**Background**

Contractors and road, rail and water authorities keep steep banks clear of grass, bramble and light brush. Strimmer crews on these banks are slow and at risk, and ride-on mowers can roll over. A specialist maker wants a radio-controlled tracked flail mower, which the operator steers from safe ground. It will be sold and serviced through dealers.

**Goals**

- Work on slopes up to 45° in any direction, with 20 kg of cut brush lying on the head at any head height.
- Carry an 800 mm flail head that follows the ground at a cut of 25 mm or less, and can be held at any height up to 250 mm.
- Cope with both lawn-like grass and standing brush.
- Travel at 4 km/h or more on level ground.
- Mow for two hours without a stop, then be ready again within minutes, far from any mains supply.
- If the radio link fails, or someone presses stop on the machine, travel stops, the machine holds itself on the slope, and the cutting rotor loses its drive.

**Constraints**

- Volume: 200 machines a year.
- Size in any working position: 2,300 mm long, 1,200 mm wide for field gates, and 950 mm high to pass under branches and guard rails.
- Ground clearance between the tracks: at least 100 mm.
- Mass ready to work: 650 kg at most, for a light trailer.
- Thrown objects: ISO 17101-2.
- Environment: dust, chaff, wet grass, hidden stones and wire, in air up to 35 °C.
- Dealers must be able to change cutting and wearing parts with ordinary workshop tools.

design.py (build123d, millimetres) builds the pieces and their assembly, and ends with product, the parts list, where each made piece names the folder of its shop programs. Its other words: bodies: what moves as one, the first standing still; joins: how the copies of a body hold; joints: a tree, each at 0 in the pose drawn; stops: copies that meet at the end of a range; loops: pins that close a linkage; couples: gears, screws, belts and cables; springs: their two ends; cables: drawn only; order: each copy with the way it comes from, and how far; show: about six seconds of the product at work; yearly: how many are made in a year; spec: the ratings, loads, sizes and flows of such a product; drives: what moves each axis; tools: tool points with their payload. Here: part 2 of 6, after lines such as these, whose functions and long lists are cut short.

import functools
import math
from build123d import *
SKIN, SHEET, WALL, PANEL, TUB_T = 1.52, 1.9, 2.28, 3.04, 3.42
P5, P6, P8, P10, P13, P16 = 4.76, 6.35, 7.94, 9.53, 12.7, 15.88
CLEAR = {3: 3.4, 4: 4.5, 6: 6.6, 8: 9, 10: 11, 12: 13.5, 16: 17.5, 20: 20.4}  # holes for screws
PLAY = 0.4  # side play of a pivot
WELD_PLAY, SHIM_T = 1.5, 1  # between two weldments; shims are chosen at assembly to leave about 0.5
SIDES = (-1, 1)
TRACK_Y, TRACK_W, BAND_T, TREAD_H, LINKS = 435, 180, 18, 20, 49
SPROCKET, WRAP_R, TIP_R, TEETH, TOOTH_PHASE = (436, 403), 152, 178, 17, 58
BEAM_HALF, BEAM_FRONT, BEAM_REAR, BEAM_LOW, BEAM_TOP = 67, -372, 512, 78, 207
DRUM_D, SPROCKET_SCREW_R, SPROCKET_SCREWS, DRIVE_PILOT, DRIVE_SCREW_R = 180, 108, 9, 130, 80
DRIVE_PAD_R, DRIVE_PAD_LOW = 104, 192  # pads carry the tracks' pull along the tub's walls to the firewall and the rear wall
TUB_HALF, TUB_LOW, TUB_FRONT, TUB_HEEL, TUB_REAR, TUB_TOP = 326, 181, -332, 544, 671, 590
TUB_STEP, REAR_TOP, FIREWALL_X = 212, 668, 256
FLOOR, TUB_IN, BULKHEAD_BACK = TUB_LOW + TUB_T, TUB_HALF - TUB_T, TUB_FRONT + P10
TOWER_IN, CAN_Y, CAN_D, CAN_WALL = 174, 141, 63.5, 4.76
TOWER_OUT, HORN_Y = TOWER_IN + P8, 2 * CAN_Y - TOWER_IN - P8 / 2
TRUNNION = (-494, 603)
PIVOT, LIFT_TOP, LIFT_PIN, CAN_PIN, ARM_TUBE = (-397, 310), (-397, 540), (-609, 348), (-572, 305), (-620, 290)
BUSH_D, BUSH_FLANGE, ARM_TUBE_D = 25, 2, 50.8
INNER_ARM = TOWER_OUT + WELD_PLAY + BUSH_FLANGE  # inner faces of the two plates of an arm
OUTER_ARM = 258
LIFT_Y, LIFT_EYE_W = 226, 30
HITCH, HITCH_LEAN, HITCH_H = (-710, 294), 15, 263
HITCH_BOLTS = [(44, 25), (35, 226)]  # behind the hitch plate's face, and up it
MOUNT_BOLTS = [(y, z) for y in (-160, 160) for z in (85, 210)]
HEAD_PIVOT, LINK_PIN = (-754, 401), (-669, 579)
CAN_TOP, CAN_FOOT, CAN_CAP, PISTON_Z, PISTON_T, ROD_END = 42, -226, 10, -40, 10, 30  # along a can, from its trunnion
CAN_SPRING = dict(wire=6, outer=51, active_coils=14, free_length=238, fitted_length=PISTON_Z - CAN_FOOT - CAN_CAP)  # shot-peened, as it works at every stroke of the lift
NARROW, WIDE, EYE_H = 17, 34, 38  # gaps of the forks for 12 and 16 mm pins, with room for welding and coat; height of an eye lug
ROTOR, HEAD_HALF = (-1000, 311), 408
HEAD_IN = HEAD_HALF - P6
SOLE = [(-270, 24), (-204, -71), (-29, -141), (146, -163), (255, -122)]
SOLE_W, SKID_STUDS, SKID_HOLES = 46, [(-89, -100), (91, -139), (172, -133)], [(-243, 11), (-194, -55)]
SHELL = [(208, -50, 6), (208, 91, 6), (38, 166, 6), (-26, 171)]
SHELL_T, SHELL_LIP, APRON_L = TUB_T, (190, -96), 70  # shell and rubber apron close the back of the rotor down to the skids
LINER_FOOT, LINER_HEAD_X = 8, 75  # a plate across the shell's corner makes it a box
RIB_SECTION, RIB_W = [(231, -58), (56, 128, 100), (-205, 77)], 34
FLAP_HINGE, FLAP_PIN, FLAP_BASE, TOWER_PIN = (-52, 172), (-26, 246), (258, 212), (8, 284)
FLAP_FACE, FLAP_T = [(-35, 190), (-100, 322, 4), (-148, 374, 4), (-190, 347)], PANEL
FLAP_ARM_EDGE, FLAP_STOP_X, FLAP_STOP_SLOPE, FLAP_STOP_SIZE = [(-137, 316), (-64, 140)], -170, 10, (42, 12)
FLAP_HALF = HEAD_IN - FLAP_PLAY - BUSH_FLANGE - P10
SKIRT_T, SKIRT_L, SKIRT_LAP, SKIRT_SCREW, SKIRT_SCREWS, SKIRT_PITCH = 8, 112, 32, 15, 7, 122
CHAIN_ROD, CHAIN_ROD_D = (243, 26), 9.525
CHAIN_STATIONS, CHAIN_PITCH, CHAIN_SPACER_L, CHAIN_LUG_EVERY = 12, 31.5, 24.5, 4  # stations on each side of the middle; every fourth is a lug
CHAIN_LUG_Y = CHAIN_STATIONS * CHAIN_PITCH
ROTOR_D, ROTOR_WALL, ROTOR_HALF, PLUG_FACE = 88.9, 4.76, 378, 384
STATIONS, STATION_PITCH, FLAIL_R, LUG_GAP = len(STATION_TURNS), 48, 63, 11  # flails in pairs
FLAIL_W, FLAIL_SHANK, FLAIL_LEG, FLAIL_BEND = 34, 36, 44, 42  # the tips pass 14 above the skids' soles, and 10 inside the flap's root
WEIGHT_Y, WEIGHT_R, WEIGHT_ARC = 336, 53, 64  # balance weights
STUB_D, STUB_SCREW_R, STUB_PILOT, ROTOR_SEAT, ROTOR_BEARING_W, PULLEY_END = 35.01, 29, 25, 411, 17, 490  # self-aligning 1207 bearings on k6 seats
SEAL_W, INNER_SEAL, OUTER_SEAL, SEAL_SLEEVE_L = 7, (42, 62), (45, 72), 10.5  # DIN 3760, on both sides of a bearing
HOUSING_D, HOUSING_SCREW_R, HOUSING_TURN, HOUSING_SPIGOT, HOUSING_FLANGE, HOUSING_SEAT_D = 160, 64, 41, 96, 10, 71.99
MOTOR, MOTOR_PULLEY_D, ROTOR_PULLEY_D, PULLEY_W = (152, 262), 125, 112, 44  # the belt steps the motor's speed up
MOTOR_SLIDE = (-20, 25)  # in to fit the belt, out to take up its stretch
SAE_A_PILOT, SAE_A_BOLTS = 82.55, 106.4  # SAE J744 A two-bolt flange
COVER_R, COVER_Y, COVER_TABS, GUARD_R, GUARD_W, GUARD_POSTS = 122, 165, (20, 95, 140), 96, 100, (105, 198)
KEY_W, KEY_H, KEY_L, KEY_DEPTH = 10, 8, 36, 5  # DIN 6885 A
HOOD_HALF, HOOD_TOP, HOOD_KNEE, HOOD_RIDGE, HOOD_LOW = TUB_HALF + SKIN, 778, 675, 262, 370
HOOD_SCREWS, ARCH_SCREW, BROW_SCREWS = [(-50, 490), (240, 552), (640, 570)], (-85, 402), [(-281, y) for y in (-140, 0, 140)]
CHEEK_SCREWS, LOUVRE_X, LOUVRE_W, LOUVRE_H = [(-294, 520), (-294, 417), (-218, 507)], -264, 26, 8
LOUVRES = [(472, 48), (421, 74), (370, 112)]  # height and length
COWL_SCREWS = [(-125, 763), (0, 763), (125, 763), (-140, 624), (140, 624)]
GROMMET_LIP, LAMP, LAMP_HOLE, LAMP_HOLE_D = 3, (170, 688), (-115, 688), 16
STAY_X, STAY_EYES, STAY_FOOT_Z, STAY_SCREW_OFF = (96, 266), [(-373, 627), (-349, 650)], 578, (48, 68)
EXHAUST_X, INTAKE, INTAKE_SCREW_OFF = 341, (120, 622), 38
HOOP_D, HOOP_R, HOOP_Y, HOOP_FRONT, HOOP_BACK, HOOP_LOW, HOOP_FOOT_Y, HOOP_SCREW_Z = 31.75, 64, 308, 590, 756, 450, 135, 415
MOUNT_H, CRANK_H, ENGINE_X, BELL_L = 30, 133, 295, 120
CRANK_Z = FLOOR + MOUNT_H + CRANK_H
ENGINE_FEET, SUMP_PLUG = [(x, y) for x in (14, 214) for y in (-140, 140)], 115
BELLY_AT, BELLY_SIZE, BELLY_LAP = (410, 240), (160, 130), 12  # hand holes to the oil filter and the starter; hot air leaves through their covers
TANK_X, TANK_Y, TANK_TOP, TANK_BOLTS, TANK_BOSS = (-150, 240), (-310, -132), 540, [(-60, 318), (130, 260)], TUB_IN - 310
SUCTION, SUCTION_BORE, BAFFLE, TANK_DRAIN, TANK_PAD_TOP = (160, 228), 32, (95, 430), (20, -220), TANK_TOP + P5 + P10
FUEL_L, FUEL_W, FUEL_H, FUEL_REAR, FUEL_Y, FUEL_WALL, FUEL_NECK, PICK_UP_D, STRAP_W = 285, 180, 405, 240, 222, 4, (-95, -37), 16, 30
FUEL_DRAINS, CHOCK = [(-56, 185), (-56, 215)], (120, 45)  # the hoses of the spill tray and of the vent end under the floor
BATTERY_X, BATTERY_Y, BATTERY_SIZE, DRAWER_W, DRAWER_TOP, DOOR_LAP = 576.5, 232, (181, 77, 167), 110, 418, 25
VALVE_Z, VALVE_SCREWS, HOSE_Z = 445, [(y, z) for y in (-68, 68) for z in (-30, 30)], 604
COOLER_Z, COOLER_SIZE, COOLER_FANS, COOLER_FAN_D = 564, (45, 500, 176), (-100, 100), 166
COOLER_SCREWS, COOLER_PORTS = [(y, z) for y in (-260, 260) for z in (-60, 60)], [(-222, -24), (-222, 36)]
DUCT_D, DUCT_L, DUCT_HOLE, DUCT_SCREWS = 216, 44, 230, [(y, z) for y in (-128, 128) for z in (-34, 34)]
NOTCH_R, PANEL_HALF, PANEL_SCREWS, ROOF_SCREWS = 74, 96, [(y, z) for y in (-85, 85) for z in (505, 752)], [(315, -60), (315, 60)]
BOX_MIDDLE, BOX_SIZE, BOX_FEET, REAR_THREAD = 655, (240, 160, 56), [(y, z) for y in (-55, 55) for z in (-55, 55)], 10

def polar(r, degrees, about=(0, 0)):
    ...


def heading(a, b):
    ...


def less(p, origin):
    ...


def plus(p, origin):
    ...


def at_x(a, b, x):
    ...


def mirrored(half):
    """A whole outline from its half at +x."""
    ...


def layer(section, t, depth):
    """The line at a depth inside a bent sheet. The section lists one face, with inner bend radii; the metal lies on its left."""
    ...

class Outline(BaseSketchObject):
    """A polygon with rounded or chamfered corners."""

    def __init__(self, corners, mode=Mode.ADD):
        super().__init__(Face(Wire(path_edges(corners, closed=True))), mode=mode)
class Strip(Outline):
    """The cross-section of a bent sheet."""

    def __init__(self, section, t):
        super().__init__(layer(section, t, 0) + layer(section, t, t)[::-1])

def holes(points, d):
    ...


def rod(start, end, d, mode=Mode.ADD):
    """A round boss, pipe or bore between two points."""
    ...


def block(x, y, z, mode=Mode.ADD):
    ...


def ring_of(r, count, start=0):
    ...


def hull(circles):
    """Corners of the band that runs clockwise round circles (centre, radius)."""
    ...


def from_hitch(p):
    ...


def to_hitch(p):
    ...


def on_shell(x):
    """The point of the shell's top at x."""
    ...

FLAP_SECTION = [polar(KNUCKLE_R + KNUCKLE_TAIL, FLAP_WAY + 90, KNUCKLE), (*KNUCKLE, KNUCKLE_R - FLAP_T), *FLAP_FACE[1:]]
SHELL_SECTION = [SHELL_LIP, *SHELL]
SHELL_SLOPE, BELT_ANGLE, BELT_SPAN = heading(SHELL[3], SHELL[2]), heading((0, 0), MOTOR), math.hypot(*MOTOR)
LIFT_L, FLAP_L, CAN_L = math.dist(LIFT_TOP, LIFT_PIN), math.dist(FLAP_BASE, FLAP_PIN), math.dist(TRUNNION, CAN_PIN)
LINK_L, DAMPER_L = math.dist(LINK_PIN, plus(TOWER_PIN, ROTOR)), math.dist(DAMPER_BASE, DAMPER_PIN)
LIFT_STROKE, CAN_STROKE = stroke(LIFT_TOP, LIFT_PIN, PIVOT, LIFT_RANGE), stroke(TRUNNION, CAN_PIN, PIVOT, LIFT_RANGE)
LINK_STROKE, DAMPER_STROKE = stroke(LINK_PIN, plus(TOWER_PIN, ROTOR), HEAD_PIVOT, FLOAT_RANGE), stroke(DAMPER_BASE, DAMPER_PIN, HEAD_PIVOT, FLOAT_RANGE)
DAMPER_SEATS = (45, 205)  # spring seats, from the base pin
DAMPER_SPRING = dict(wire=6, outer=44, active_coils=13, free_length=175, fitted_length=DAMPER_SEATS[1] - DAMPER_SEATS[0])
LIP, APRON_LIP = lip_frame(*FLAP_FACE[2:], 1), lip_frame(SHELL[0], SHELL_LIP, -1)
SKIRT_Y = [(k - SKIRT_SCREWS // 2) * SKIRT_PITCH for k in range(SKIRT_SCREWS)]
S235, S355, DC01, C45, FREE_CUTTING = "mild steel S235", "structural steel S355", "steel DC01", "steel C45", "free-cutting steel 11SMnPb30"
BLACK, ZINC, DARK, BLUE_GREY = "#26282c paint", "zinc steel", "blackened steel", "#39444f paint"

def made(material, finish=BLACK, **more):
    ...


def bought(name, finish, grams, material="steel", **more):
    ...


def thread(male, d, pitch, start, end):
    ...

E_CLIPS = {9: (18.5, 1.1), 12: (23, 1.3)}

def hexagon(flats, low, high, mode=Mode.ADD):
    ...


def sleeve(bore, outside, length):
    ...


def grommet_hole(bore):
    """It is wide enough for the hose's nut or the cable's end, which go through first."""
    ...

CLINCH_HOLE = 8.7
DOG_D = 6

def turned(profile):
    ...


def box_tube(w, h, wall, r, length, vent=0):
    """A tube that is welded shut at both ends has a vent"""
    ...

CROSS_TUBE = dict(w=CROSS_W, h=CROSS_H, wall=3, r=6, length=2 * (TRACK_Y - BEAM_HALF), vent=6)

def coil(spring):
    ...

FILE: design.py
# ================================================================ chassis
TUB_SECTION = [(-TUB_HALF, TUB_TOP), (-TUB_HALF, TUB_LOW, 4), (TUB_HALF, TUB_LOW, 4), (TUB_HALF, TUB_TOP)]
REAR_SECTION = [(TUB_HEEL, FLOOR), (TUB_HEEL, TUB_STEP, 4), (TUB_REAR, TUB_STEP, 4), (TUB_REAR, REAR_TOP)]
FUEL_X, FUEL_FRONT, FUEL_TOP = FUEL_REAR - FUEL_L / 2, FUEL_REAR - FUEL_L, FLOOR + FUEL_H
FUEL_STRAP = [(FUEL_FRONT - 36, FLOOR), (FUEL_FRONT, FLOOR, 2), (FUEL_FRONT, FUEL_TOP, 20), (FIREWALL_X, FUEL_TOP, 2), (FIREWALL_X, FUEL_TOP + 36)]
FUEL_FOOT, FUEL_EAR, STRAP_Y = FUEL_FRONT - 22, FUEL_TOP + 22, FUEL_Y + 45
BELLY_SCREWS = [(k * (BELLY_SIZE[0] / 2 + BELLY_LAP), y) for k in SIDES for y in (-45, 45)]
BELLY_PLACES = [(BELLY_AT[0], s * BELLY_AT[1]) for s in SIDES]
SHELF_Z, SHELF_FRONT = TUB_STEP + TUB_T, BATTERY_X - BATTERY_SIZE[0] / 2 - 7.5
SHELF_SECTION = [(SHELF_FRONT, SHELF_Z + 28), (SHELF_FRONT, SHELF_Z, 4), (TUB_REAR + TUB_T, SHELF_Z, 4), (TUB_REAR + TUB_T, DRAWER_TOP + 10)]
BATTERY_RODS = [(BATTERY_X, BATTERY_Y + s * (BATTERY_SIZE[1] / 2 + 7.5)) for s in SIDES]
DOOR_SCREWS = [(BATTERY_Y + s * (DRAWER_W / 2 + DOOR_LAP - 10), z) for s in SIDES for z in (SHELF_Z + 35, DRAWER_TOP - 20)]
REAR_NUTS = [*DOOR_SCREWS, *[(y, COOLER_Z + z) for y, z in COOLER_SCREWS], *[(y, CRANK_Z + z) for y, z in DUCT_SCREWS]]
STAY_SCREWS = [(x + off, STAY_FOOT_Z) for x in STAY_X for off in STAY_SCREW_OFF]
TUB_RISE = 130  # from here back the walls are high, and carry the silencer
LOOP_Y, LOOP_HEIGHTS, LOOP_HOSES = 114, (0, 38, 78, 116), (12, 17, 17, 8)  # the track drives' hoses, where they pass the firewall
RETURN_HOSES, RETURN_D, AIR_HOSE, AIR_D, FUEL_HOSE = [(-290, 568), (-246, 568)], 28, (180, INTAKE[1]), 40, (150, 662)
LOOMS, HOOD_LOOM = dict(battery=(90, 296), engine=(90, 268), cooler=(90, 240)), (215, 766)
PASSAGES = [*[((s * LOOP_Y, CRANK_Z + z), 18 if d > 12 else 13) for s in SIDES for z, d in zip(LOOP_HEIGHTS, LOOP_HOSES)], *[(p, RETURN_D + 1) for p in RETURN_HOSES],
            (AIR_HOSE, AIR_D + 1), *[(p, 13) for p in (FUEL_HOSE, *LOOMS.values())]]  # place, and the grommet's bore


@made(S235)
def make_tub():
    with BuildPart() as part:
        with BuildSketch(Plane.YZ.offset(TUB_FRONT)):
            Strip(TUB_SECTION, TUB_T)
        extrude(amount=TUB_REAR - TUB_FRONT)
        with BuildSketch(Plane.XZ):
            Outline([(TUB_FRONT, TUB_LOW - 1), (TUB_HEEL, TUB_LOW - 1), (TUB_HEEL, TUB_STEP, 4), (TUB_REAR, TUB_STEP, 7), (TUB_REAR, TUB_TOP), (TUB_RISE, TUB_TOP, 5),
                     (TUB_RISE, 475, 8), (-22, 475, 8), (-42, 505, 8), (-160, 505, 10), (-195, 540, 10), (-245, 540, 10), (-275, TUB_TOP, 10), (TUB_FRONT, TUB_TOP)])
            holes([SPROCKET], DRIVE_PILOT + 1)
            holes([plus(p, SPROCKET) for p in ring_of(DRIVE_SCREW_R, 6)], CLEAR[12])
            holes([*HOOD_SCREWS, *CHEEK_SCREWS], CLINCH_HOLE)
            for z, length in LOUVRES:
                with Locations((LOUVRE_X + length / 2, z)):
                    RectangleRounded(length, LOUVRE_W, 4, mode=Mode.SUBTRACT)
        extrude(amount=TUB_HALF + 1, both=True, mode=Mode.INTERSECT)
        for places, d in ((TANK_BOLTS, CLEAR[10]), (STAY_SCREWS, CLINCH_HOLE)):
            for x, z in places:
                rod((x, -TUB_HALF - 1, z), (x, -TUB_IN + 1, z), d, Mode.SUBTRACT)
        with BuildSketch(Plane.XY.offset(TUB_LOW)):  # floor holes
            with Locations(*[(ENGINE_X + x, y) for x, y in ENGINE_FEET]):
                Circle(CLEAR[10] / 2)
            with Locations((FUEL_FOOT, STRAP_Y)):
                Circle(CLEAR[8] / 2)
            with Locations((-280, 0), (140, 110), *FUEL_DRAINS):
                Circle(6)
            with Locations(TANK_DRAIN, (ENGINE_X + SUMP_PLUG, 0)):  # both oils run out under the machine
                Circle(24)
            with Locations(*BELLY_PLACES):
                RectangleRounded(*BELLY_SIZE, 15)
                with Locations(*BELLY_SCREWS):
                    Circle(CLINCH_HOLE / 2)
        extrude(amount=TUB_T, mode=Mode.SUBTRACT)
    return part.part


@made(S235)
def make_belly_cover():
    with BuildPart() as part:
        with BuildSketch():
            RectangleRounded(BELLY_SIZE[0] + 4 * BELLY_LAP, BELLY_SIZE[1] + BELLY_LAP, 10)
            holes(BELLY_SCREWS, CLEAR[6])
            with GridLocations(0, 16, 1, 8):
                SlotOverall(BELLY_SIZE[0] - 10, 11, mode=Mode.SUBTRACT)
        extrude(amount=TUB_T)
    return part.part


@made(S235)
def make_rear_wall():
    """With the openings for the engine's air, the oil cooler's fans and the battery's drawer"""
    with BuildPart() as part:
        with BuildSketch(Plane.XZ):
            Strip(REAR_SECTION, TUB_T)
        extrude(amount=TUB_IN, both=True)
        with BuildSketch(Plane.YZ.offset(TUB_REAR)):
            for places, d in (([(0, CRANK_Z)], DUCT_HOLE), ([(y, COOLER_Z) for y in COOLER_FANS], COOLER_FAN_D + 4), ([(y, COOLER_Z + z) for y, z in COOLER_PORTS], 40),
                              (REAR_NUTS, CLINCH_HOLE), ([(s * HOOP_FOOT_Y, HOOP_SCREW_Z) for s in SIDES], CLEAR[8])):
                with Locations(*places):
                    Circle(d / 2)
            with Locations((BATTERY_Y, DRAWER_TOP)):
                RectangleRounded(DRAWER_W + 2, DRAWER_TOP - TUB_LOW, 4, align=(Align.CENTER, Align.MAX))
        extrude(amount=-12, mode=Mode.SUBTRACT)
        with BuildSketch(Plane.YZ.offset(TUB_HEEL)):  # its corners clear the tub's bends
            with Locations(*[(s * TUB_IN, FLOOR) for s in SIDES]):
                Rectangle(7, 7, rotation=45)
        extrude(amount=-TUB_T, mode=Mode.SUBTRACT)
    return part.part


@made(S235)
def make_battery_shelf():
    """A drawer: it slides on the rear wall's step, and its back is the door"""
    with BuildPart() as part:
        with BuildSketch(Plane.XZ.offset(-BATTERY_Y)):
            Strip(SHELF_SECTION, TUB_T)
        extrude(amount=DRAWER_W / 2, both=True)
        with BuildSketch(Plane.YZ.offset(TUB_REAR)):
            with Locations((BATTERY_Y, SHELF_SECTION[-1][1])):
                RectangleRounded(DRAWER_W + 2 * DOOR_LAP, SHELF_SECTION[-1][1] - SHELF_Z - 20, 6, align=(Align.CENTER, Align.MAX))
            holes(DOOR_SCREWS, CLEAR[6])
        extrude(amount=TUB_T)
        with Locations(*[(*p, SHELF_Z + TUB_T) for p in BATTERY_RODS]):
            Hole(CLEAR[8] / 2, TUB_T + 1)
    return part.part


ROOF = HOOD_TOP - SKIN
PANEL_SECTION = [(ROOF_SCREWS[0][0] + 12, ROOF), (FIREWALL_X - WALL, ROOF, 3), (FIREWALL_X - WALL, CRANK_Z)]


@made(S235)
def make_firewall():
    """It braces the tub, and keeps the engine's hot air and exhaust from the petrol. The power pack is lowered into its notch"""
    with BuildPart() as part:
        with BuildSketch():
            Outline(mirrored([(TUB_IN, FLOOR, -5), (TUB_IN, HOOD_KNEE - 2, 10), (HOOD_RIDGE - 4, ROOF - 3, 10), (PANEL_HALF + 3, ROOF - 3), (PANEL_HALF + 3, ROOF - 10, 2)]))
            with Locations((0, ROOF)):
                SlotCenterToCenter(2 * (ROOF - CRANK_Z), 2 * NOTCH_R, rotation=90, mode=Mode.SUBTRACT)
            with Locations((HOOD_LOOM[0], ROOF)):  # the hood's loom lifts out with the hood
                SlotCenterToCenter(2 * (ROOF - HOOD_LOOM[1]), 18, rotation=90, mode=Mode.SUBTRACT)
            for place, bore in PASSAGES:
                holes([place], grommet_hole(bore))
            holes(PANEL_SCREWS, CLINCH_HOLE)
            holes([(STRAP_Y, FUEL_EAR)], CLEAR[8])
        extrude(amount=WALL)
    return part.part


@made(S235)
def make_firewall_panel():
    """It closes the notch, carries the control box and props the hood's roof"""
    with BuildPart() as part:
        with BuildSketch(Plane.XZ):
            Strip(PANEL_SECTION, WALL)
        extrude(amount=PANEL_HALF, both=True)
        with BuildSketch(Plane.YZ.offset(FIREWALL_X)):
            with Locations((0, CRANK_Z)):
                Circle(NOTCH_R)
            with Locations(*PANEL_SCREWS, *[(y, BOX_MIDDLE + z) for y, z in BOX_FEET]):
                Circle(CLEAR[6] / 2)
        extrude(amount=-WALL, mode=Mode.SUBTRACT)
        with Locations(*[(*p, ROOF) for p in ROOF_SCREWS]):
            Hole(CLINCH_HOLE / 2, WALL + 1)
    return part.part


@made(S355)
def make_bulkhead():
    """It carries the lift frame: 225 MPa with both cylinders at their relief pressure."""
    with BuildPart() as part:
        with BuildSketch():
            Outline(mirrored([(TUB_IN, FLOOR, -5), (TUB_IN, TUB_TOP + 3, 10), (290, 640, 20), (205, 718, 15)]))
            with Locations((0, HOSE_Z)):
                RectangleRounded(190, 56, 12, mode=Mode.SUBTRACT)
            with Locations((0, 310)), GridLocations(0, 22, 1, 7):  # cooling air
                SlotOverall(160, 11, mode=Mode.SUBTRACT)
            holes([(y, VALVE_Z + z) for y, z in VALVE_SCREWS], CLEAR[8])
            holes([(s * LAMP[0], LAMP[1]) for s in SIDES], 8)
            holes([(y, 578) for y, _ in COWL_SCREWS[3:]], 26)  # a key reaches the cowl's lower screws from under the lid
            holes([LAMP_HOLE], LAMP_HOLE_D)
        extrude(amount=P10)
    return part.part


@bought("rubber cable grommet, 16 hole, 10 panel, 10 bore", "black rubber", 2, "rubber")
def make_cable_grommet():
    waist = LAMP_HOLE_D / 2 - 0.1
    return turned([(5, -P10 - 3, -1), (waist, -P10 - 3), (waist + 1.3, -P10 - 1), (waist + 1.3, -P10 - 0.2), (waist, -P10 - 0.2), (waist, 0), (11, 0), (11, 2, 1), (5, 2)])


@made(S235)
def make_floor_chock():
    with BuildPart() as part:
        with BuildSketch():  # it keeps the fuel tank from sliding on a slope
            Outline(mirrored([(CHOCK[0] / 2, 0), (CHOCK[0] / 2 - 15, CHOCK[1], 8)]))
        extrude(amount=P5 / 2, both=True)
    return part.part


@made(S235)
def make_cross_tube():
    return box_tube(**CROSS_TUBE)


@made(S355)
def make_gusset():
    wall = TRACK_Y - BEAM_HALF
    with BuildPart() as part:
        with BuildSketch():
            Outline([(TUB_HALF, TUB_LOW, -10), (wall, TUB_LOW), (wall, BEAM_TOP), (402, BEAM_TOP), (402, 247, 5), (350, 322, 5), (TUB_HALF, 328)])
        extrude(amount=P10 / 2, both=True)
    return part.part


@made(S355)
def make_drive_pad():
    with BuildPart() as part:
        with BuildSketch():
            front, rear, top, step = FIREWALL_X - 4, TUB_REAR - 6, SPROCKET[1] + DRIVE_PAD_R, TUB_STEP + 12
            corners = [(front, DRIVE_PAD_LOW, 10), (TUB_HEEL - 8, DRIVE_PAD_LOW, 10), (TUB_HEEL - 8, step, 10), (rear, step, 10), (rear, top, 20), (SPROCKET[0] - 10, top, 100), (front, top - 50, 20)]
            Outline([less(p, SPROCKET) for p in corners])
            holes([(0, 0)], DRIVE_PILOT + 0.2)
            holes(ring_of(DRIVE_SCREW_R, 6), CLEAR[12])
        extrude(amount=P10 / 2, both=True)
    return part.part


@made(S355)
def make_tower_plate():
    x, z = TRUNNION
    with BuildPart() as part:
        with BuildSketch():
            Outline([(TUB_FRONT, 255), (-430, 255, 20), (x - 28, 400, 40), (x - 28, z + 28, 27), (x + 20, z + 28, 27), (x + 36, 594, 12), (TUB_FRONT, 594)])
            holes([PIVOT, LIFT_TOP], CLEAR[20])
            holes([TRUNNION], 8)
            with Locations((-480, 562)):
                SlotOverall(52, 28, rotation=65, mode=Mode.SUBTRACT)
        extrude(amount=P8 / 2, both=True)
    return part.part


@made(S355)
def make_can_horn():
    with BuildPart() as part:
        with BuildSketch():
            Outline([(TUB_FRONT, 490), (TUB_FRONT, 565), (-440, 585, 30), (TRUNNION[0] - 8, TRUNNION[1] + 29, 18), (TRUNNION[0] - 30, TRUNNION[1] - 4, 18), (-450, 535, 30)])
            holes([TRUNNION], 8)
        extrude(amount=P8 / 2, both=True)
    return part.part


@made(S355, BLUE_GREY)
def make_pivot_lug():
    reach = TUB_FRONT - PIVOT[0]
    with BuildPart() as part:
        with BuildSketch():
            Outline([(reach, -32), (reach, 32), (-30, 30, 29), (-30, -30, 29)])
            holes([(0, 0)], CLEAR[20])
        extrude(amount=P10 / 2, both=True)
    return part.part


PIVOT_STAY = (22, 86)


@made(S355, BLUE_GREY)
def make_pivot_stay():
    """It stands beside the lower lug, and takes the head's side loads into the bulkhead."""
    with BuildPart() as part:
        with BuildSketch():
            RectangleRounded(*PIVOT_STAY, 2)
        extrude(amount=P16)
    return part.part


# ================================================================ lift frame, cylinders and hitch
ARM_TAIL = [(-477, 356), (PIVOT[0] + 30, PIVOT[1] + 30, 27), (PIVOT[0] + 30, PIVOT[1] - 30, 27), (-516, 297, 40)]
ARM_GAP = OUTER_ARM - INNER_ARM - P10


@made(S355)
def make_outer_arm():
    with BuildPart() as part:
        with BuildSketch():
            Outline([less(p, PIVOT) for p in [*ARM_TAIL, (-552, 292, 30), (-600, 261, 40), (*from_hitch((P6, -25)), 36), (*from_hitch((P6, HITCH_H - P6 - 2)), 14), (-594, 528, 12), (-594, 374, 35)]])
            holes([(0, 0)], BUSH_D)
            holes([less(LIFT_PIN, PIVOT)], CLEAR[20])
            holes([less(from_hitch(p), PIVOT) for p in HITCH_BOLTS], CLEAR[16])
        extrude(amount=P10 / 2, both=True)
    return part.part


@made(S355)
def make_inner_arm():
    with BuildPart() as part:
        with BuildSketch():
            Outline([less(p, PIVOT) for p in [*ARM_TAIL, (-552, 288, 30), (-596, 254, 30), (-656, 254, 30), (-650, 382, 30)]])
            holes([(0, 0)], BUSH_D)
            holes([less(LIFT_PIN, PIVOT)], CLEAR[20])
            holes([less(ARM_TUBE, PIVOT)], 10)
        extrude(amount=P10 / 2, both=True)
    return part.part


ARM_TIE_L = 70


@made(S355)
def make_arm_tie():
    with BuildPart() as part:
        with BuildSketch():
            Rectangle(ARM_TIE_L, ARM_GAP)
        extrude(amount=P6 / 2, both=True)
    return part.part


@made(S235)
def make_arm_tube():
    return sleeve(ARM_TUBE_D - 2 * P5, ARM_TUBE_D, 2 * INNER_ARM)


@made(S355)
def make_can_lug():
    reach = math.dist(ARM_TUBE, CAN_PIN)
    with BuildPart() as part:
        with BuildSketch():
            Outline([(12, -19), (reach + 15, -15, 14), (reach + 15, 15, 14), (12, 19)])
            holes([(0, 0)], ARM_TUBE_D + 0.2)
            holes([(reach, 0)], 12.3)
        extrude(amount=P6 / 2, both=True)
    return part.part


@made("phosphor bronze", "bronze")
def make_pivot_bush():
    return turned([(10.1, -P10, -0.4), (BUSH_D / 2 + 0.035, -P10, -0.5), (BUSH_D / 2 + 0.035, 0), (17, 0), (17, BUSH_FLANGE, -0.3), (10.1, BUSH_FLANGE, -0.4)])  # 0.07 tight


EYE_SPACER_L = LIFT_Y - LIFT_EYE_W / 2 - TOWER_OUT - PLAY


@made(S235, DARK)
def make_eye_spacer():
    return sleeve(20.75, 31.75, EYE_SPACER_L)


def cylinder_ports(size):
    return [Pos(-x, 0, size["outside"] / 2 + 5) for x in (size["neck"] + 15, size["length"] - 34)]


def barrel(size):
    """A welded cylinder lying along -x from its base eye. The piston meets the ends of its bore at the ends of the stroke."""
    with BuildPart() as part:
        rod((-size["neck"], 0, 0), (-size["length"], 0, 0), size["outside"])
        rod((-size["length"], 0, 0), (22 - size["length"], 0, 0), size["gland"])
        rod((0, -size["eye"] / 2, 0), (0, size["eye"] / 2, 0), 2 * size["pin"])
        block((-size["neck"], -8), (-size["eye"] / 2 + 2, size["eye"] / 2 - 2), (-13, 13))
        for at in cylinder_ports(size):
            rod(at.position - (0, 0, 12), at.position, 22)
            rod(at.position - (0, 0, 9), at.position, 14, Mode.SUBTRACT)
        rod((0, -40, 0), (0, 40, 0), size["pin"] + 0.2, Mode.SUBTRACT)
        rod((-66, 0, 0), (-66 - 20 - size["stroke"][1] + size["stroke"][0], 0, 0), size["bore"], Mode.SUBTRACT)
        rod((-70, 0, 0), (-size["length"], 0, 0), size["rod"] + 0.1, Mode.SUBTRACT)
    return part.part


def piston_rod(size):
    piston = -66 + size["stroke"][0]
    with BuildPart() as part:
        rod((piston, 0, 0), (piston - 20, 0, 0), size["bore"] - 0.1)
        rod((piston, 0, 0), (-size["pins"], 0, 0), size["rod"])
        rod((-size["pins"], -size["rod_eye"] / 2, 0), (-size["pins"], size["rod_eye"] / 2, 0), 2 * size["pin"])
        rod((-size["pins"], -40, 0), (-size["pins"], 40, 0), size["pin"] + 0.2, Mode.SUBTRACT)
    return part.part


def port_threads(size):
    return [thread(False, 14, 1.5, at.position, at.position - (0, 0, 9)) for at in cylinder_ports(size)]


LIFT_CYLINDER = dict(bore=45, rod=25, outside=57, gland=58, neck=33, length=224, pin=20, eye=LIFT_EYE_W, rod_eye=ARM_GAP - 2, pins=LIFT_L, stroke=LIFT_STROKE)
FLAP_CYLINDER = dict(bore=40, rod=22, outside=50, gland=57, neck=29, length=226, pin=16, eye=WIDE - 2 * PLAY, rod_eye=WIDE - 2 * PLAY, pins=FLAP_L, stroke=(0, 85))
LIFT_UNIT, FLAP_UNIT = "double-acting hydraulic cylinder 45/25 x 95, 160 bar", "double-acting hydraulic cylinder 40/22 x 85, 160 bar"

@bought(LIFT_UNIT, BLACK, 2300, threads=port_threads(LIFT_CYLINDER))
def make_lift_barrel():
    return barrel(LIFT_CYLINDER)


@bought(LIFT_UNIT, "chrome", 1300)
def make_lift_rod():
    return piston_rod(LIFT_CYLINDER)


@bought(FLAP_UNIT, BLACK, 1800, threads=port_threads(FLAP_CYLINDER))
def make_flap_barrel():
    return barrel(FLAP_CYLINDER)


@bought(FLAP_UNIT, "chrome", 850)
def make_flap_rod():
    return piston_rod(FLAP_CYLINDER)


CAN_BORE, CAN_ROD_D, CAN_SCREW_Z = CAN_D - 2 * CAN_WALL, 19.05, CAN_TOP - 8
CAN_ROD_L = PISTON_Z + CAN_L - ROD_END


@made(S235)
def make_can_tube():
    with BuildPart() as part:
        rod((0, 0, CAN_FOOT), (0, 0, CAN_TOP), CAN_D)
        Hole(CAN_BORE / 2)
        rod((0, -CAN_D, 0), (0, CAN_D, 0), DOG_D + 0.3, Mode.SUBTRACT)
        rod((-CAN_D, 0, CAN_SCREW_Z), (CAN_D, 0, CAN_SCREW_Z), CLEAR[6], Mode.SUBTRACT)
    return part.part


@made(S355)
def make_can_foot():
    return turned([(9.7, -6, -0.5), (CAN_D / 2 - 2, -6, -1), (CAN_D / 2 - 2, 0), (CAN_BORE / 2 - 0.2, 0), (CAN_BORE / 2 - 0.2, CAN_CAP, -0.8), (9.7, CAN_CAP, -0.5)])


@made(S355, threads=[thread(False, 10, 1.5, (0, 0, -15), (0, 0, 5))])
def make_can_cap():
    with BuildPart() as part:
        with BuildSketch(Plane.XZ):
            Outline([(5, -15), (CAN_BORE / 2 - 0.2, -15, -0.8), (CAN_BORE / 2 - 0.2, 0), (34, 0), (34, 5, -1), (5, 5)])
        revolve()
        for s in SIDES:
            rod((s * CAN_BORE / 2, 0, CAN_SCREW_Z - CAN_TOP), (s * (CAN_BORE / 2 - 13), 0, CAN_SCREW_Z - CAN_TOP), 6, Mode.SUBTRACT)
    return part.part


@made("hardened shaft steel", "chrome")
def make_can_rod():
    with BuildPart() as part:
        rod((0, 0, 0), (0, 0, CAN_ROD_L), CAN_ROD_D)
        rod((0, 0, 0), (0, 0, 32), 12, Mode.SUBTRACT)
        rod((0, 0, CAN_ROD_L), (0, 0, CAN_ROD_L - 32), 12, Mode.SUBTRACT)
    return part.part


@made("phosphor bronze", "bronze")
def make_can_piston():
    return turned([(6.25, 0, -0.3), (CAN_BORE / 2 - 0.4, 0, -0.5), (CAN_BORE / 2 - 0.4, PISTON_T, -1), (6.25, PISTON_T, -0.3)])


@made("spring steel", DARK)
def make_can_spring():
    return coil(CAN_SPRING)


@bought("rod end SA 12, M12 shank", ZINC, 90, threads=[thread(True, 12, 1.75, (0, 0, ROD_END), (0, 0, 54))])
def make_rod_end():
    with BuildPart() as part:
        rod((0, -6, 0), (0, 6, 0), 32)
        rod((0, -8, 0), (0, 8, 0), 18)
        rod((0, 0, 12), (0, 0, 54), 12)
        hexagon(15, ROD_END - 8, ROD_END)
        rod((0, -9, 0), (0, 9, 0), 12.1, Mode.SUBTRACT)
    return part.part


SMALL_GRIP, LARGE_GRIP = NARROW + 2 * P6 + 0.5, WIDE + 2 * P8 + 0.5


def clevis_pin(d, grip, groove):
    slot = E_CLIPS[groove][1] + 0.2
    return turned([(0, 4), (d / 2 + 3, 4, -1), (d / 2 + 3, 0), (d / 2 - 0.03, 0), (d / 2 - 0.03, -grip), (groove / 2, -grip), (groove / 2, -grip - slot), (d / 2 - 0.03, -grip - slot), (d / 2 - 0.03, -grip - slot - 4, -1), (0, -grip - slot - 4)])


@made("alloy steel 42CrMo4", ZINC)
def make_small_pin():
    return clevis_pin(12, SMALL_GRIP, 9)


@made("alloy steel 42CrMo4", ZINC)
def make_large_pin():
    return clevis_pin(16, LARGE_GRIP, 12)


HITCH_SECTION = [(54, HITCH_H), (0, HITCH_H, 8), (0, 0)]


@made(S235, "#4a4c4e paint")
def make_hitch_plate():
    with BuildPart() as part:
        with BuildSketch(Plane.XZ):
            Strip(HITCH_SECTION, P6)
        extrude(amount=OUTER_ARM + P10, both=True)
        with BuildSketch(Plane.YZ):
            with Locations(*MOUNT_BOLTS):
                Circle(CLEAR[12] / 2)
            with Locations((0, 140)):
                RectangleRounded(260, 160, 30)
        extrude(amount=P6, mode=Mode.SUBTRACT)
    return part.part


@made(S355)
def make_hitch_cheek():
    with BuildPart() as part:
        with BuildSketch():
            Outline([(P6, 2), (66, 2, 12), (66, 42, 12), (45, 70, 12), (45, 190, 12), (58, 205, 8), (58, 250, 6), (P6, 250, -8)])
            holes(HITCH_BOLTS, CLEAR[16])
        extrude(amount=P8 / 2, both=True)
    return part.part


@made(S355, "#4a4c4e paint")
def make_mount_plate():
    with BuildPart() as part:
        with BuildSketch():
            Outline(mirrored([(238, 48, 8), (238, 150, 20), (190, 238, 20)]))
            holes(MOUNT_BOLTS, CLEAR[12])
            with Locations((0, 98)):
                RectangleRounded(250, 52, 25, mode=Mode.SUBTRACT)
        extrude(amount=P10)
    return part.part


@made(S355)
def make_mount_lug():
    x, z = to_hitch(HEAD_PIVOT)
    with BuildPart() as part:
        with BuildSketch():
            Outline([(-P10, z - 34), (-P10, z + 48), (x - 28, z + 36, 20), (x - 28, z - 30, 26)])
            holes([(x, z)], CLEAR[20])
        extrude(amount=P10 / 2, both=True)
    return part.part


@made(S355)
def make_link_post():
    x, z = to_hitch(LINK_PIN)
    with BuildPart() as part:
        with BuildSketch():
            Outline([(-P10, 130), (-P10, 238), (x + 20, z + 21, 18), (x - 20, z + 21, 18), (x - 20, 200, 30)])
            holes([(x, z)], 16.3)
        extrude(amount=P8 / 2, both=True)
    return part.part


@made(S355)
def make_eye_lug():
    with BuildPart() as part:
        with BuildSketch():
            Outline([(-20, 0), (20, 0), (15, EYE_H + 15, 13), (-15, EYE_H + 15, 13)])
            holes([(0, EYE_H)], 12.3)
        extrude(amount=P6 / 2, both=True)
    return part.part


@bought("turnbuckle top link with a ball eye and a float slot, 16 mm pins", "#5d6166 paint", 1700)
def make_top_link():
    slot, half = -LINK_STROKE[0], WIDE / 2 - PLAY
    with BuildPart() as part:
        with BuildSketch(Plane.XZ):
            Circle(25)
            with Locations((30 - LINK_L, 0)):
                RectangleRounded(104, 38, 12)
        extrude(amount=half, both=True)
        rod((-20, 0, 0), (78 - LINK_L, 0, 0), 22)
        rod((-68, 0, 0), (100 - LINK_L, 0, 0), 30)
        rod((-120, 0, 0), (-178, 0, 0), 36)
        rod((-68, 0, 0), (-78, 0, 0), 38)
        rod((-73, 0, 0), (-73, 0, -55), 9)
        rod((-149, -20, 0), (-149, 20, 0), 11, Mode.SUBTRACT)
        with BuildSketch(Plane.XZ):
            Circle(8.1)
            with Locations((slot / 2 - LINK_L, 0)):
                SlotCenterToCenter(slot - 0.26, 16.2)
        extrude(amount=20, both=True, mode=Mode.SUBTRACT)
    return part.part


DAMPER = "oil damper with spring seats, 290 between 12 mm eyes"


@bought(DAMPER, BLACK, 600)
def make_damper_body():
    with BuildPart() as part:
        rod((0, -8, 0), (0, 8, 0), 28)
        rod((-10, 0, 0), (-40, 0, 0), 15)
        rod((6 - DAMPER_SEATS[0], 0, 0), (-DAMPER_SEATS[0], 0, 0), 46)
        rod((-40, 0, 0), (-170, 0, 0), 30)
        rod((0, -9, 0), (0, 9, 0), 12.1, Mode.SUBTRACT)
        rod((-100 - DAMPER_STROKE[0], 0, 0), (-110, 0, 0), 24, Mode.SUBTRACT)
        rod((-105, 0, 0), (-170, 0, 0), 12.1, Mode.SUBTRACT)
    return part.part


@bought(DAMPER, "chrome", 300)
def make_damper_rod():
    with BuildPart() as part:
        rod((-100, 0, 0), (-110, 0, 0), 23.9)
        rod((-100, 0, 0), (-DAMPER_L, 0, 0), 12)
        rod((-DAMPER_SEATS[1], 0, 0), (-DAMPER_SEATS[1] - 6, 0, 0), 46)
        rod((-DAMPER_L, -8, 0), (-DAMPER_L, 8, 0), 28)
        rod((-DAMPER_L, -9, 0), (-DAMPER_L, 9, 0), 12.1, Mode.SUBTRACT)
    return part.part


@bought(DAMPER, DARK, 400, "spring steel")
def make_damper_spring():
    return coil(DAMPER_SPRING)


# ================================================================ flail head
HOUSING_SCREWS = ring_of(HOUSING_SCREW_R, 4, HOUSING_TURN)
MOTOR_BOLTS = [polar(SAE_A_BOLTS / 2, BELT_ANGLE + s * 90, MOTOR) for s in SIDES]
TAB_HOLE = 12
COVER_SCREWS = [polar(COVER_R - SHEET - TAB_HOLE - 0.45, a, MOTOR) for a in COVER_TABS]


def head_side(top):
    """What both side plates share: the lower outline, the bearing's seat, and the holes of the flap and of the skid's nose."""
    lower = layer([SOLE[0], *[(*p, 20) for p in SOLE[1:-1]], SOLE[-1]], 0, 1)
    Outline([(-277, 158, 25), (-275, 32, 5), *lower[1:-1], (290, -108, 8), (219, 20, 20), *top])
    holes([(0, 0)], HOUSING_SPIGOT + 0.3)
    holes(HOUSING_SCREWS, 12)
    holes([FLAP_HINGE], CLEAR[12])
    holes(SKID_HOLES, CLEAR[10])


@made(S355)
def make_left_side_plate():
    with BuildPart() as part:
        with BuildSketch():
            head_side([(217, 94, 18), (83, 148, 20), (40, 234, 42)])
            holes([(21, 197)], 27)
        extrude(amount=P6 / 2, both=True)
    return part.part


@made(S355)
def make_right_side_plate():
    r = COVER_R + 6
    with BuildPart() as part:
        with BuildSketch():
            head_side([(217, 100, 20), (MOTOR[0] + r, 200, 30), (MOTOR[0] + r, MOTOR[1] + r * math.tan(math.radians(62)), r), (-56, 277, 25), (-83, 222, 20)])
            holes([(-26, 258)], 27)
            holes(COVER_SCREWS, CLEAR[8])
            holes([polar(d, BELT_ANGLE) for d in GUARD_POSTS], 6)
            for p, d in ((MOTOR, SAE_A_PILOT + 0.4), *[(p, CLEAR[10]) for p in MOTOR_BOLTS]):  # the motor slides to tighten the belt
                with Locations(polar(sum(MOTOR_SLIDE) / 2, BELT_ANGLE, p)):
                    SlotCenterToCenter(MOTOR_SLIDE[1] - MOTOR_SLIDE[0], d, rotation=BELT_ANGLE, mode=Mode.SUBTRACT)
        extrude(amount=P6 / 2, both=True)
    return part.part


@made(S235)
def make_shell():
    with BuildPart() as part:
        with BuildSketch(Plane.XZ):
            Strip(SHELL_SECTION, SHELL_T)
        extrude(amount=HEAD_IN, both=True)
        with Locations(*[APRON_LIP * Pos(y, -SKIRT_SCREW) for y in SKIRT_Y]):
            Hole(CLEAR[6] / 2, SHELL_T + 1)
    return part.part


SHELL_INSIDE = layer(SHELL, SHELL_T, SHELL_T)
LINER = [(SHELL_INSIDE[0][0], LINER_FOOT), at_x(*SHELL_INSIDE[1:3], LINER_HEAD_X)]


@made(S355)
def make_liner():
    with BuildPart() as part:
        with BuildSketch():
            Rectangle(math.dist(*LINER), 2 * HEAD_IN, align=(Align.MIN, Align.CENTER))
            holes([(12, 0)], 6)  # vent and drain
        extrude(amount=PANEL)
    return part.part


@made(S235, "#3a3c40 paint")
def make_guard_rib():
    with BuildPart() as part:
        with BuildSketch(Plane.XZ):
            Strip(RIB_SECTION, P6)
        extrude(amount=RIB_W / 2, both=True)
    return part.part


@made(S355)
def make_hinge_pad():
    with BuildPart() as part:
        with BuildSketch():
            Outline([(-32, 6, 9), (-6, -24, 18), (24, -14, 18), (18, 24, 12), (-12, 22, 12)])
            holes([(0, 0)], CLEAR[12])
        extrude(amount=P6 / 2, both=True)
    return part.part


@made(S355)
def make_flap_stop():
    with BuildPart() as part:
        with BuildSketch():
            Rectangle(*FLAP_STOP_SIZE, align=(Align.MAX, Align.CENTER))
        extrude(amount=-P6)
    return part.part


@made(S355)
def make_pivot_rib():
    x, z = less(HEAD_PIVOT, ROTOR)
    with BuildPart() as part:
        with BuildSketch():
            Outline([on_shell(-5), SHELL[2][:2], SHELL[1][:2], (SHELL[0][0], 50), (x + 27, z - 29, 24), (x + 27, z + 22, 24), (229, 120, 30), (97, 177, 60), (-5, 196, 10)])
            holes([(x, z)], BUSH_D)
        extrude(amount=P10 / 2, both=True)
    return part.part


@made(S355)
def make_stiffening_rib():
    with BuildPart() as part:
        with BuildSketch():
            Outline([on_shell(-18), SHELL[2][:2], on_shell(200), (200, 150, 8), (70, 205, 40), (-18, 212, 16)])
        extrude(amount=P6 / 2, both=True)
    return part.part


@made(S355)
def make_link_tower():
    x, z = TOWER_PIN
    with BuildPart() as part:
        with BuildSketch():
            Outline([on_shell(-16), SHELL[2][:2], on_shell(165), (160, 236, 20), (x + 10, z + 26, 24), (x - 24, z + 20, 22)])
            holes([TOWER_PIN], 16.3)
        extrude(amount=P8 / 2, both=True)
    return part.part


@made(S355)
def make_cylinder_post():
    x, z = FLAP_BASE
    with BuildPart() as part:
        with BuildSketch():
            Outline([on_shell(45), on_shell(203), (236, 135, 30), (x + 28, z + 12, 16), (x - 12, z + 24, 15), (x - 23, z - 24, 40), (190, 138, 20), (45, 175, 6)])
            holes([FLAP_BASE], 16.3)
        extrude(amount=P8 / 2, both=True)
    return part.part


@made(S355)
def make_chain_lug():
    reach = CHAIN_ROD[0] - SHELL[0][0]
    with BuildPart() as part:
        with BuildSketch():
            Outline([(-reach, -16), (12, -12, 11), (12, 12, 11), (-reach, 16)])
            holes([(0, 0)], 10)
        extrude(amount=P6 / 2, both=True)
    return part.part


@made(S235, DARK)
def make_chain_spacer():
    return sleeve(10.3, 12.7, CHAIN_SPACER_L)


CHAIN_ROD_HALF = CHAIN_LUG_Y + P6 / 2 - 0.5


@made("alloy steel 42CrMo4", ZINC)
def make_chain_rod():
    """Plain where the chains hang; between two lugs it bears a pull of 2 kN"""
    with BuildPart() as part:
        Cylinder(CHAIN_ROD_D / 2, 2 * CHAIN_ROD_HALF)
        for s in SIDES:
            rod((0, 0, s * CHAIN_ROD_HALF), (0, 0, s * (CHAIN_ROD_HALF - 16)), 6, Mode.SUBTRACT)
    return part.part


@bought("long-link chain DIN 763, 5 mm, three links", ZINC, 55)
def make_chain():
    with BuildPart() as part:
        for k, plane in enumerate((Plane.XZ, Plane.YZ, Plane.XZ)):
            with BuildSketch(plane):
                with Locations((0, -12.65 - 35.3 * k)):
                    SlotOverall(45, 20, rotation=90)
                    SlotOverall(35, 10, rotation=90, mode=Mode.SUBTRACT)
            extrude(amount=2.2, both=True)
    return part.part


SOLE_SECTION = [SOLE[-1], *[(*p, 20) for p in SOLE[-2:0:-1]], SOLE[0]]


@made(S355)
def make_skid_flange():
    with BuildPart() as part:
        with BuildSketch():
            Outline([*SOLE_SECTION, (-246, 35, 18), (-184, -38, 10), (-31, -105, 10), (144, -124, 10), (240, -89, 16)])
            holes(SKID_STUDS, 12)
            holes(SKID_HOLES, CLEAR[10])
        extrude(amount=P6 / 2, both=True)
    return part.part


@made(S355, "#6d6c68 paint")
def make_skid_sole():
    with BuildPart() as part:
        with BuildSketch(Plane.XZ):
            Strip(SOLE_SECTION, P6)
        extrude(amount=SOLE_W / 2, both=True)
    return part.part


@made(S235)
def make_rotor_tube():
    return sleeve(ROTOR_D - 2 * ROTOR_WALL, ROTOR_D, 2 * ROTOR_HALF)


def plug_blank(face, bore):
    """`face` and `bore` are what is left on them, to be cut after welding."""
    collar, fit, r = PLUG_FACE - ROTOR_HALF, ROTOR_D / 2 - ROTOR_WALL - 0.15, STUB_PILOT / 2 - bore
    return turned([(r, -22, -0.5 - bore), (fit, -22, -1), (fit, -collar), (44, -collar), (44, face, -0.5 - face), (r, face, -0.6 - face - bore)])


@made(S355)
def make_rotor_plug():
    """Both plugs are faced, reamed and tapped in line on the welded rotor"""
    with BuildPart() as part:
        add(plug_blank(0, 0))
        with Locations(*ring_of(STUB_SCREW_R, 4)):
            Hole(4)
    return part.part


@made(S235)
def make_balance_weight():
    """Two at each end, 46 g each. The rotor is spun on its stubs, and they are slid round the tube until it runs to G6.3, then welded.
    Opposed, as here, they cancel; side by side they make up for a rotor that is 0.5 off centre"""
    with BuildPart() as part:
        with BuildSketch():
            Circle(WEIGHT_R)
            holes([(0, 0)], ROTOR_D + 0.2)
            Outline([(0, 0), *[polar(2 * WEIGHT_R, s * WEIGHT_ARC / 2) for s in SIDES]], Mode.INTERSECT)
        extrude(amount=P13 / 2, both=True)
    return part.part


@made(S355)
def make_flail_lug():
    with BuildPart() as part:
        with BuildSketch():
            Outline([(36, -22), (FLAIL_R + 15, -14, 13), (FLAIL_R + 15, 14, 13), (36, 22)])
            holes([(0, 0)], ROTOR_D + 0.2)
            holes([(FLAIL_R, 0)], 10.3)
        extrude(amount=P6 / 2, both=True)
    return part.part


FLAIL_KNEE = polar(FLAIL_SHANK, 180 + FLAIL_BEND)  # the pivot, seen from the bend; the cutting leg lies flat
FLAIL_SECTION = [polar(FLAIL_SHANK + FLAIL_W / 2, 180 + FLAIL_BEND), (0, 0, 10), (FLAIL_LEG, 0)]
FLAIL_SHANK_PLANE = Plane(origin=(FLAIL_KNEE[0], 0, FLAIL_KNEE[1]), x_dir=(-FLAIL_KNEE[0], 0, -FLAIL_KNEE[1]), z_dir=(FLAIL_KNEE[1], 0, -FLAIL_KNEE[0]))
FLAIL_LAND, FLAIL_BEVEL = 0.5, 30


def blunt_flail():
    with BuildPart() as part:
        with BuildSketch(Plane.XZ):
            Strip(FLAIL_SECTION, P5)
        extrude(amount=FLAIL_W / 2, both=True)
        with BuildSketch(FLAIL_SHANK_PLANE):
            with Locations((-FLAIL_W / 2, 0)):
                Rectangle(FLAIL_W, 2 * FLAIL_W)
            Circle(FLAIL_W / 2, mode=Mode.SUBTRACT)
            Circle(8.2)
        extrude(amount=P5, mode=Mode.SUBTRACT)
    return part.part


@made(C45, "#4d463c paint")
def make_flail():
    """Half of a Y flail, with both sides of its tip ground to an edge"""
    with BuildPart() as part:
        add(blunt_flail())
        with BuildSketch(Plane.YZ):
            for s in SIDES:
                edge = (s * FLAIL_W / 2, FLAIL_LAND)
                Outline([edge, (edge[0], P5 + 1), (edge[0] - s * (P5 + 1 - FLAIL_LAND) / math.tan(math.radians(FLAIL_BEVEL)), P5 + 1)])
        extrude(amount=FLAIL_LEG, both=True, mode=Mode.SUBTRACT)
    return part.part


def hard_bush(bore, d, length, stock=0):
    """A spacer that a bolt clamps and that something swings on; `stock` is what its outside has before grinding."""
    return turned([(bore / 2, 0, -0.3), (d / 2 + stock, 0, -0.4 - stock), (d / 2 + stock, length, -0.4 - stock), (bore / 2, length, -0.3)])


FLAIL_BUSH = dict(bore=10.4, d=15.7, length=LUG_GAP)


@made("case-hardening steel 16MnCr5", DARK)
def make_flail_bush():
    return hard_bush(**FLAIL_BUSH)


STUB_FLANGE, STUB_SEAT = 10, ROTOR_SEAT - PLUG_FACE
KEY_Z = PULLEY_END - PLUG_FACE - 26
IDLE_STUB = dict(shoulder=STUB_SEAT - SHIM_T, end=STUB_SEAT + ROTOR_BEARING_W + SEAL_SLEEVE_L - 0.5)
DRIVE_STUB = dict(shoulder=STUB_SEAT, end=PULLEY_END - PLUG_FACE - 0.5)


def stub_shaft(shoulder, end, stock=0):
    """z runs outward from the face that is screwed to the rotor; `stock` is what the bearing's seat has before grinding"""
    with BuildPart() as part:
        with BuildSketch(Plane.XZ):
            Outline([(0, -10), (STUB_PILOT / 2 - 0.01, -10, -1), (STUB_PILOT / 2 - 0.01, 0), (40, 0, -0.5), (40, STUB_FLANGE, -0.5), (INNER_SEAL[0] / 2, STUB_FLANGE), (INNER_SEAL[0] / 2, shoulder, -0.5),
                     (STUB_D / 2 + stock, shoulder), (STUB_D / 2 + stock, end, -1 - stock), (6, end), (6, end - 28), (0, end - 28)])
        revolve()
        with Locations(*ring_of(STUB_SCREW_R, 4)):
            Hole(CLEAR[8] / 2)
    return part.part


@made(C45, "steel")
def make_idle_stub():
    return stub_shaft(**IDLE_STUB)


@made(C45, "steel")
def make_drive_stub():
    with BuildPart() as part:
        add(stub_shaft(**DRIVE_STUB))
        with BuildSketch(Plane.YZ.offset(STUB_D / 2 - KEY_DEPTH)):
            with Locations((0, KEY_Z)):
                SlotOverall(KEY_L, KEY_W, rotation=90)
        extrude(amount=KEY_H, mode=Mode.SUBTRACT)
    return part.part


@bought("parallel key DIN 6885 A 10 x 8 x 36", "steel", 21)
def make_pulley_key():
    with BuildPart() as part:
        with BuildSketch(Plane.YZ):
            SlotOverall(KEY_L, KEY_W, rotation=90)
        extrude(amount=KEY_H)
    return part.part


HOUSING_START, HOUSING_END, NIPPLE_TURN = -5, 30, 176
NIPPLE_Z = (ROTOR_SEAT + ROTOR_BEARING_W - HEAD_HALF + HOUSING_END - SEAL_W) / 2  # grease enters between the open bearing and its outer seal


@made(S355, "#c9ccc0 zinc steel")
def make_bearing_housing():
    seat, spigot = ROTOR_SEAT - HEAD_HALF, HOUSING_SPIGOT / 2
    with BuildPart() as part:
        with BuildSketch(Plane.XZ):
            Outline([(INNER_SEAL[1] / 2, HOUSING_START, -0.5), (spigot, HOUSING_START, -1), (spigot, 0), (HOUSING_D / 2, 0, -0.5), (HOUSING_D / 2, HOUSING_FLANGE, -1.5), (47, HOUSING_FLANGE), (47, HOUSING_END, -3), (HOUSING_SEAT_D / 2, HOUSING_END, -1), (HOUSING_SEAT_D / 2, seat), (INNER_SEAL[1] / 2, seat, -0.5)])
        revolve()
        with Locations(*HOUSING_SCREWS):
            Hole(CLEAR[12] / 2)
        rod((*polar(48, NIPPLE_TURN), NIPPLE_Z), (*polar(34, NIPPLE_TURN), NIPPLE_Z), 6, Mode.SUBTRACT)
    return part.part


@made(S355)
def make_wrap_ring():
    """It is welded on and tapped with the side plate for the housing's screws, and keeps wire and long grass off the shaft"""
    with BuildPart() as part:
        with BuildSketch():
            Circle(HOUSING_D / 2)
            holes([(0, 0)], 92)
            holes(HOUSING_SCREWS, 12)
        extrude(amount=P10 / 2, both=True)
    return part.part


SEAL_SLEEVE = dict(bore=35.1, d=OUTER_SEAL[0], length=SEAL_SLEEVE_L)  # the outer seal runs on it


@made("case-hardening steel 16MnCr5", DARK)
def make_seal_sleeve():
    return hard_bush(**SEAL_SLEEVE)


END_WASHER_T, SLEEVE_END = 6, ROTOR_SEAT + ROTOR_BEARING_W + SEAL_SLEEVE_L


@made(FREE_CUTTING, "#c9ccc0 zinc steel")
def make_end_washer():
    return turned([(6.5, 0, -0.3), (22.5, 0), (22.5, 1), (29, 1), (29, END_WASHER_T, -1), (6.5, END_WASHER_T, -0.3)])


GEAR_MOTOR = "hydraulic gear motor 14 cc with outrigger bearing, SAE A, 180 bar, drained inside to the port of lower pressure, with a brake valve of 110 bar on its ports"
MOTOR_PORTS = [(-40, -120), (-40, -162)]  # height, and place along the shaft


@bought(GEAR_MOTOR, BLACK, 5800, threads=[thread(False, 10, 1.5, (*less(p, MOTOR), 0), (*less(p, MOTOR), -18)) for p in [(x, 2 * MOTOR[1] - z) for x, z in MOTOR_BOLTS]])
def make_rotor_motor():
    """z points out through the side plate, y down"""
    with BuildPart() as part:
        with BuildSketch():
            Circle(50)
            SlotOverall(SAE_A_BOLTS + 26, 44, rotation=90 - BELT_ANGLE)
            holes([(x - MOTOR[0], MOTOR[1] - z) for x, z in MOTOR_BOLTS], 10)
        extrude(amount=-18)
        rod((0, 0, -80), (0, 0, 0), 80)
        rod((0, 0, 0), (0, 0, 6), SAE_A_PILOT)
        with BuildSketch(Plane.XY.offset(-80)):
            RectangleRounded(92, 108, 24)
        extrude(amount=-100)
        for z, along in MOTOR_PORTS:
            rod((20, -z, along), (85, -z, along), 24)
        block((20, 75), (24, 56), (-180, -102))  # the brake valve
        rod((0, 0, -60), (0, 0, 6), 25.1, Mode.SUBTRACT)
    return part.part


MOTOR_SHAFT_L = PULLEY_END - HEAD_IN


@bought(GEAR_MOTOR, "steel", 600, threads=[thread(False, 12, 1.75, (0, 0, MOTOR_SHAFT_L - 0.5), (0, 0, MOTOR_SHAFT_L - 26))])
def make_motor_shaft():
    with BuildPart() as part:
        rod((0, 0, -60), (0, 0, MOTOR_SHAFT_L - 0.5), 25)
        rod((0, 0, 6.2), (0, 0, SLEEVE_END - HEAD_IN), 34)
        block((10, 15.5), (-4, 4), (MOTOR_SHAFT_L - 44, MOTOR_SHAFT_L - 6))
        rod((0, 0, MOTOR_SHAFT_L - 26), (0, 0, MOTOR_SHAFT_L), 12, Mode.SUBTRACT)
    return part.part


PULLEY_L, GROOVES, GROOVE_DEPTH = PULLEY_END - SLEEVE_END, (-13, 0, 13), 9


def pulley(d, bore, key_w, key_top):
    r, mid = d / 2, PULLEY_L - PULLEY_W / 2
    rim = [p for z in GROOVES for p in ((r, mid + z - 5), (r - GROOVE_DEPTH, mid + z - 2), (r - GROOVE_DEPTH, mid + z + 2), (r, mid + z + 5))]
    with BuildPart() as part:
        with BuildSketch(Plane.XZ):
            Outline([(bore / 2, 0), (22.5, 0), (22.5, 6), (30, 6), (30, mid - 6), (r - 17, mid - 6), (r - 17, PULLEY_L - PULLEY_W), (r, PULLEY_L - PULLEY_W), *rim, (r, PULLEY_L), (r - 17, PULLEY_L), (r - 17, mid + 6), (30, mid + 6), (30, PULLEY_L), (bore / 2, PULLEY_L)])
        revolve()
        block((0, key_top), (-key_w / 2, key_w / 2), (0, PULLEY_L), Mode.SUBTRACT)
    return part.part


@bought(f"V-belt pulley SPZ {ROTOR_PULLEY_D}, three grooves, bore 35 with keyway", DARK, 1850, "cast iron")
def make_rotor_pulley():
    return pulley(ROTOR_PULLEY_D, 35.03, KEY_W + 0.02, 20.8)


@bought(f"V-belt pulley SPZ {MOTOR_PULLEY_D}, three grooves, bore 25 with keyway", DARK, 2320, "cast iron")
def make_motor_pulley():
    return pulley(MOTOR_PULLEY_D, 25.02, 8.02, 15.8)


@bought("banded V-belt, three ribs XPZ 980", "black rubber", 300, "rubber")
def make_rotor_belt():
    def line(depth):
        return hull([((0, 0), ROTOR_PULLEY_D / 2 + depth), (MOTOR, MOTOR_PULLEY_D / 2 + depth)])

    with BuildPart() as part:
        for middle, half, inside, outside in [(0, 19, 0, 3)] + [(z, 2.7, -6.8, 1) for z in GROOVES]:
            with BuildSketch(Plane.XY.offset(middle)):
                Outline(line(outside))
                Outline(line(inside), Mode.SUBTRACT)
            extrude(amount=half, both=True)
    return part.part


COVER_SECTION = [(MOTOR[0] + COVER_R, MOTOR[1] - 2), (MOTOR[0] + COVER_R, MOTOR[1] + COVER_R * math.tan(math.radians(69)), COVER_R - SHEET)]
COVER_SECTION += [(10, COVER_SECTION[1][1] - (COVER_SECTION[1][0] - 10) * math.tan(math.radians(48)), 3), (10, 206)]


@made(DC01, "#2f353d paint")
def make_motor_cover():
    with BuildPart() as part:
        with BuildSketch(Plane.XZ.offset(-COVER_Y)):
            Strip(COVER_SECTION, SHEET)
        extrude(amount=COVER_Y - HEAD_IN)
    return part.part


@made(DC01)
def make_cover_end():
    with BuildPart() as part:
        with BuildSketch():
            Outline([*layer(COVER_SECTION, SHEET, 0)[1:-1], (10, 180, 4), (42, 176, 20), (190, 112, 10), (MOTOR[0] + COVER_R, 190, 20)])
        extrude(amount=SHEET / 2, both=True)
    return part.part


@made(S235)
def make_cover_tab():
    with BuildPart() as part:
        with BuildSketch():
            Outline([(TAB_HOLE, -10), (TAB_HOLE, 10), (-11, 10, 8), (-11, -10, 8)])
            holes([(0, 0)], CLEAR[8])
        extrude(amount=P5 / 2, both=True)
    return part.part


def guard_half():
    """Half of the belt guard's wall: a U round one pulley."""
    return [(0.25, -GUARD_R), (BELT_SPAN / 2 + GUARD_R + 1, -GUARD_R, GUARD_R - SHEET - 2), (BELT_SPAN / 2 + GUARD_R + 1, GUARD_R, GUARD_R - SHEET - 2), (0.25, GUARD_R)]


GUARD_SECTION = guard_half()


@made(DC01)
def make_guard_wall():
    with BuildPart() as part:
        with BuildSketch():
            Strip(GUARD_SECTION, SHEET)
        extrude(amount=GUARD_W / 2, both=True)
    return part.part


@made(DC01)
def make_guard_lid():
    with BuildPart() as part:
        with BuildSketch():
            RectangleRounded(2 * GUARD_SECTION[1][0], 2 * GUARD_R, GUARD_R - 2)
            holes([(d - BELT_SPAN / 2, 0) for d in GUARD_POSTS], CLEAR[6])
        extrude(amount=SHEET / 2, both=True)
    return part.part


@made(S235)
def make_guard_post():
    return sleeve(6.7, 12.7, GUARD_W)


@made(S235, "#33373d paint")
def make_flap():
    with BuildPart() as part:
        with BuildSketch(Plane.XZ):
            Strip(FLAP_SECTION, FLAP_T)
        extrude(amount=FLAP_HALF, both=True)
        with Locations(*[LIP * Pos(y, -SKIRT_SCREW) for y in SKIRT_Y]):
            Hole(CLEAR[6] / 2, FLAP_T + 1)
    return part.part


FLAP_TUBE = dict(w=38.1, h=38.1, wall=3, r=5, length=2 * FLAP_HALF, vent=6)


@made(S355, "#33373d paint")
def make_flap_tube():
    return box_tube(**FLAP_TUBE)  # it takes the cylinder's torque to both arms


@made(S355)
def make_flap_arm():
    with BuildPart() as part:
        with BuildSketch():
            face = layer(FLAP_FACE, FLAP_T, 0)
            Outline([(*polar(29, heading(face[1], face[0]), face[0]), 21), *face[1:-1], (*face[-1], 5), (-168, 310, 6), (*FLAP_ARM_EDGE[0], 15), (*FLAP_ARM_EDGE[1], 21)])
            holes([FLAP_HINGE], BUSH_D)
        extrude(amount=P10 / 2, both=True)
    return part.part
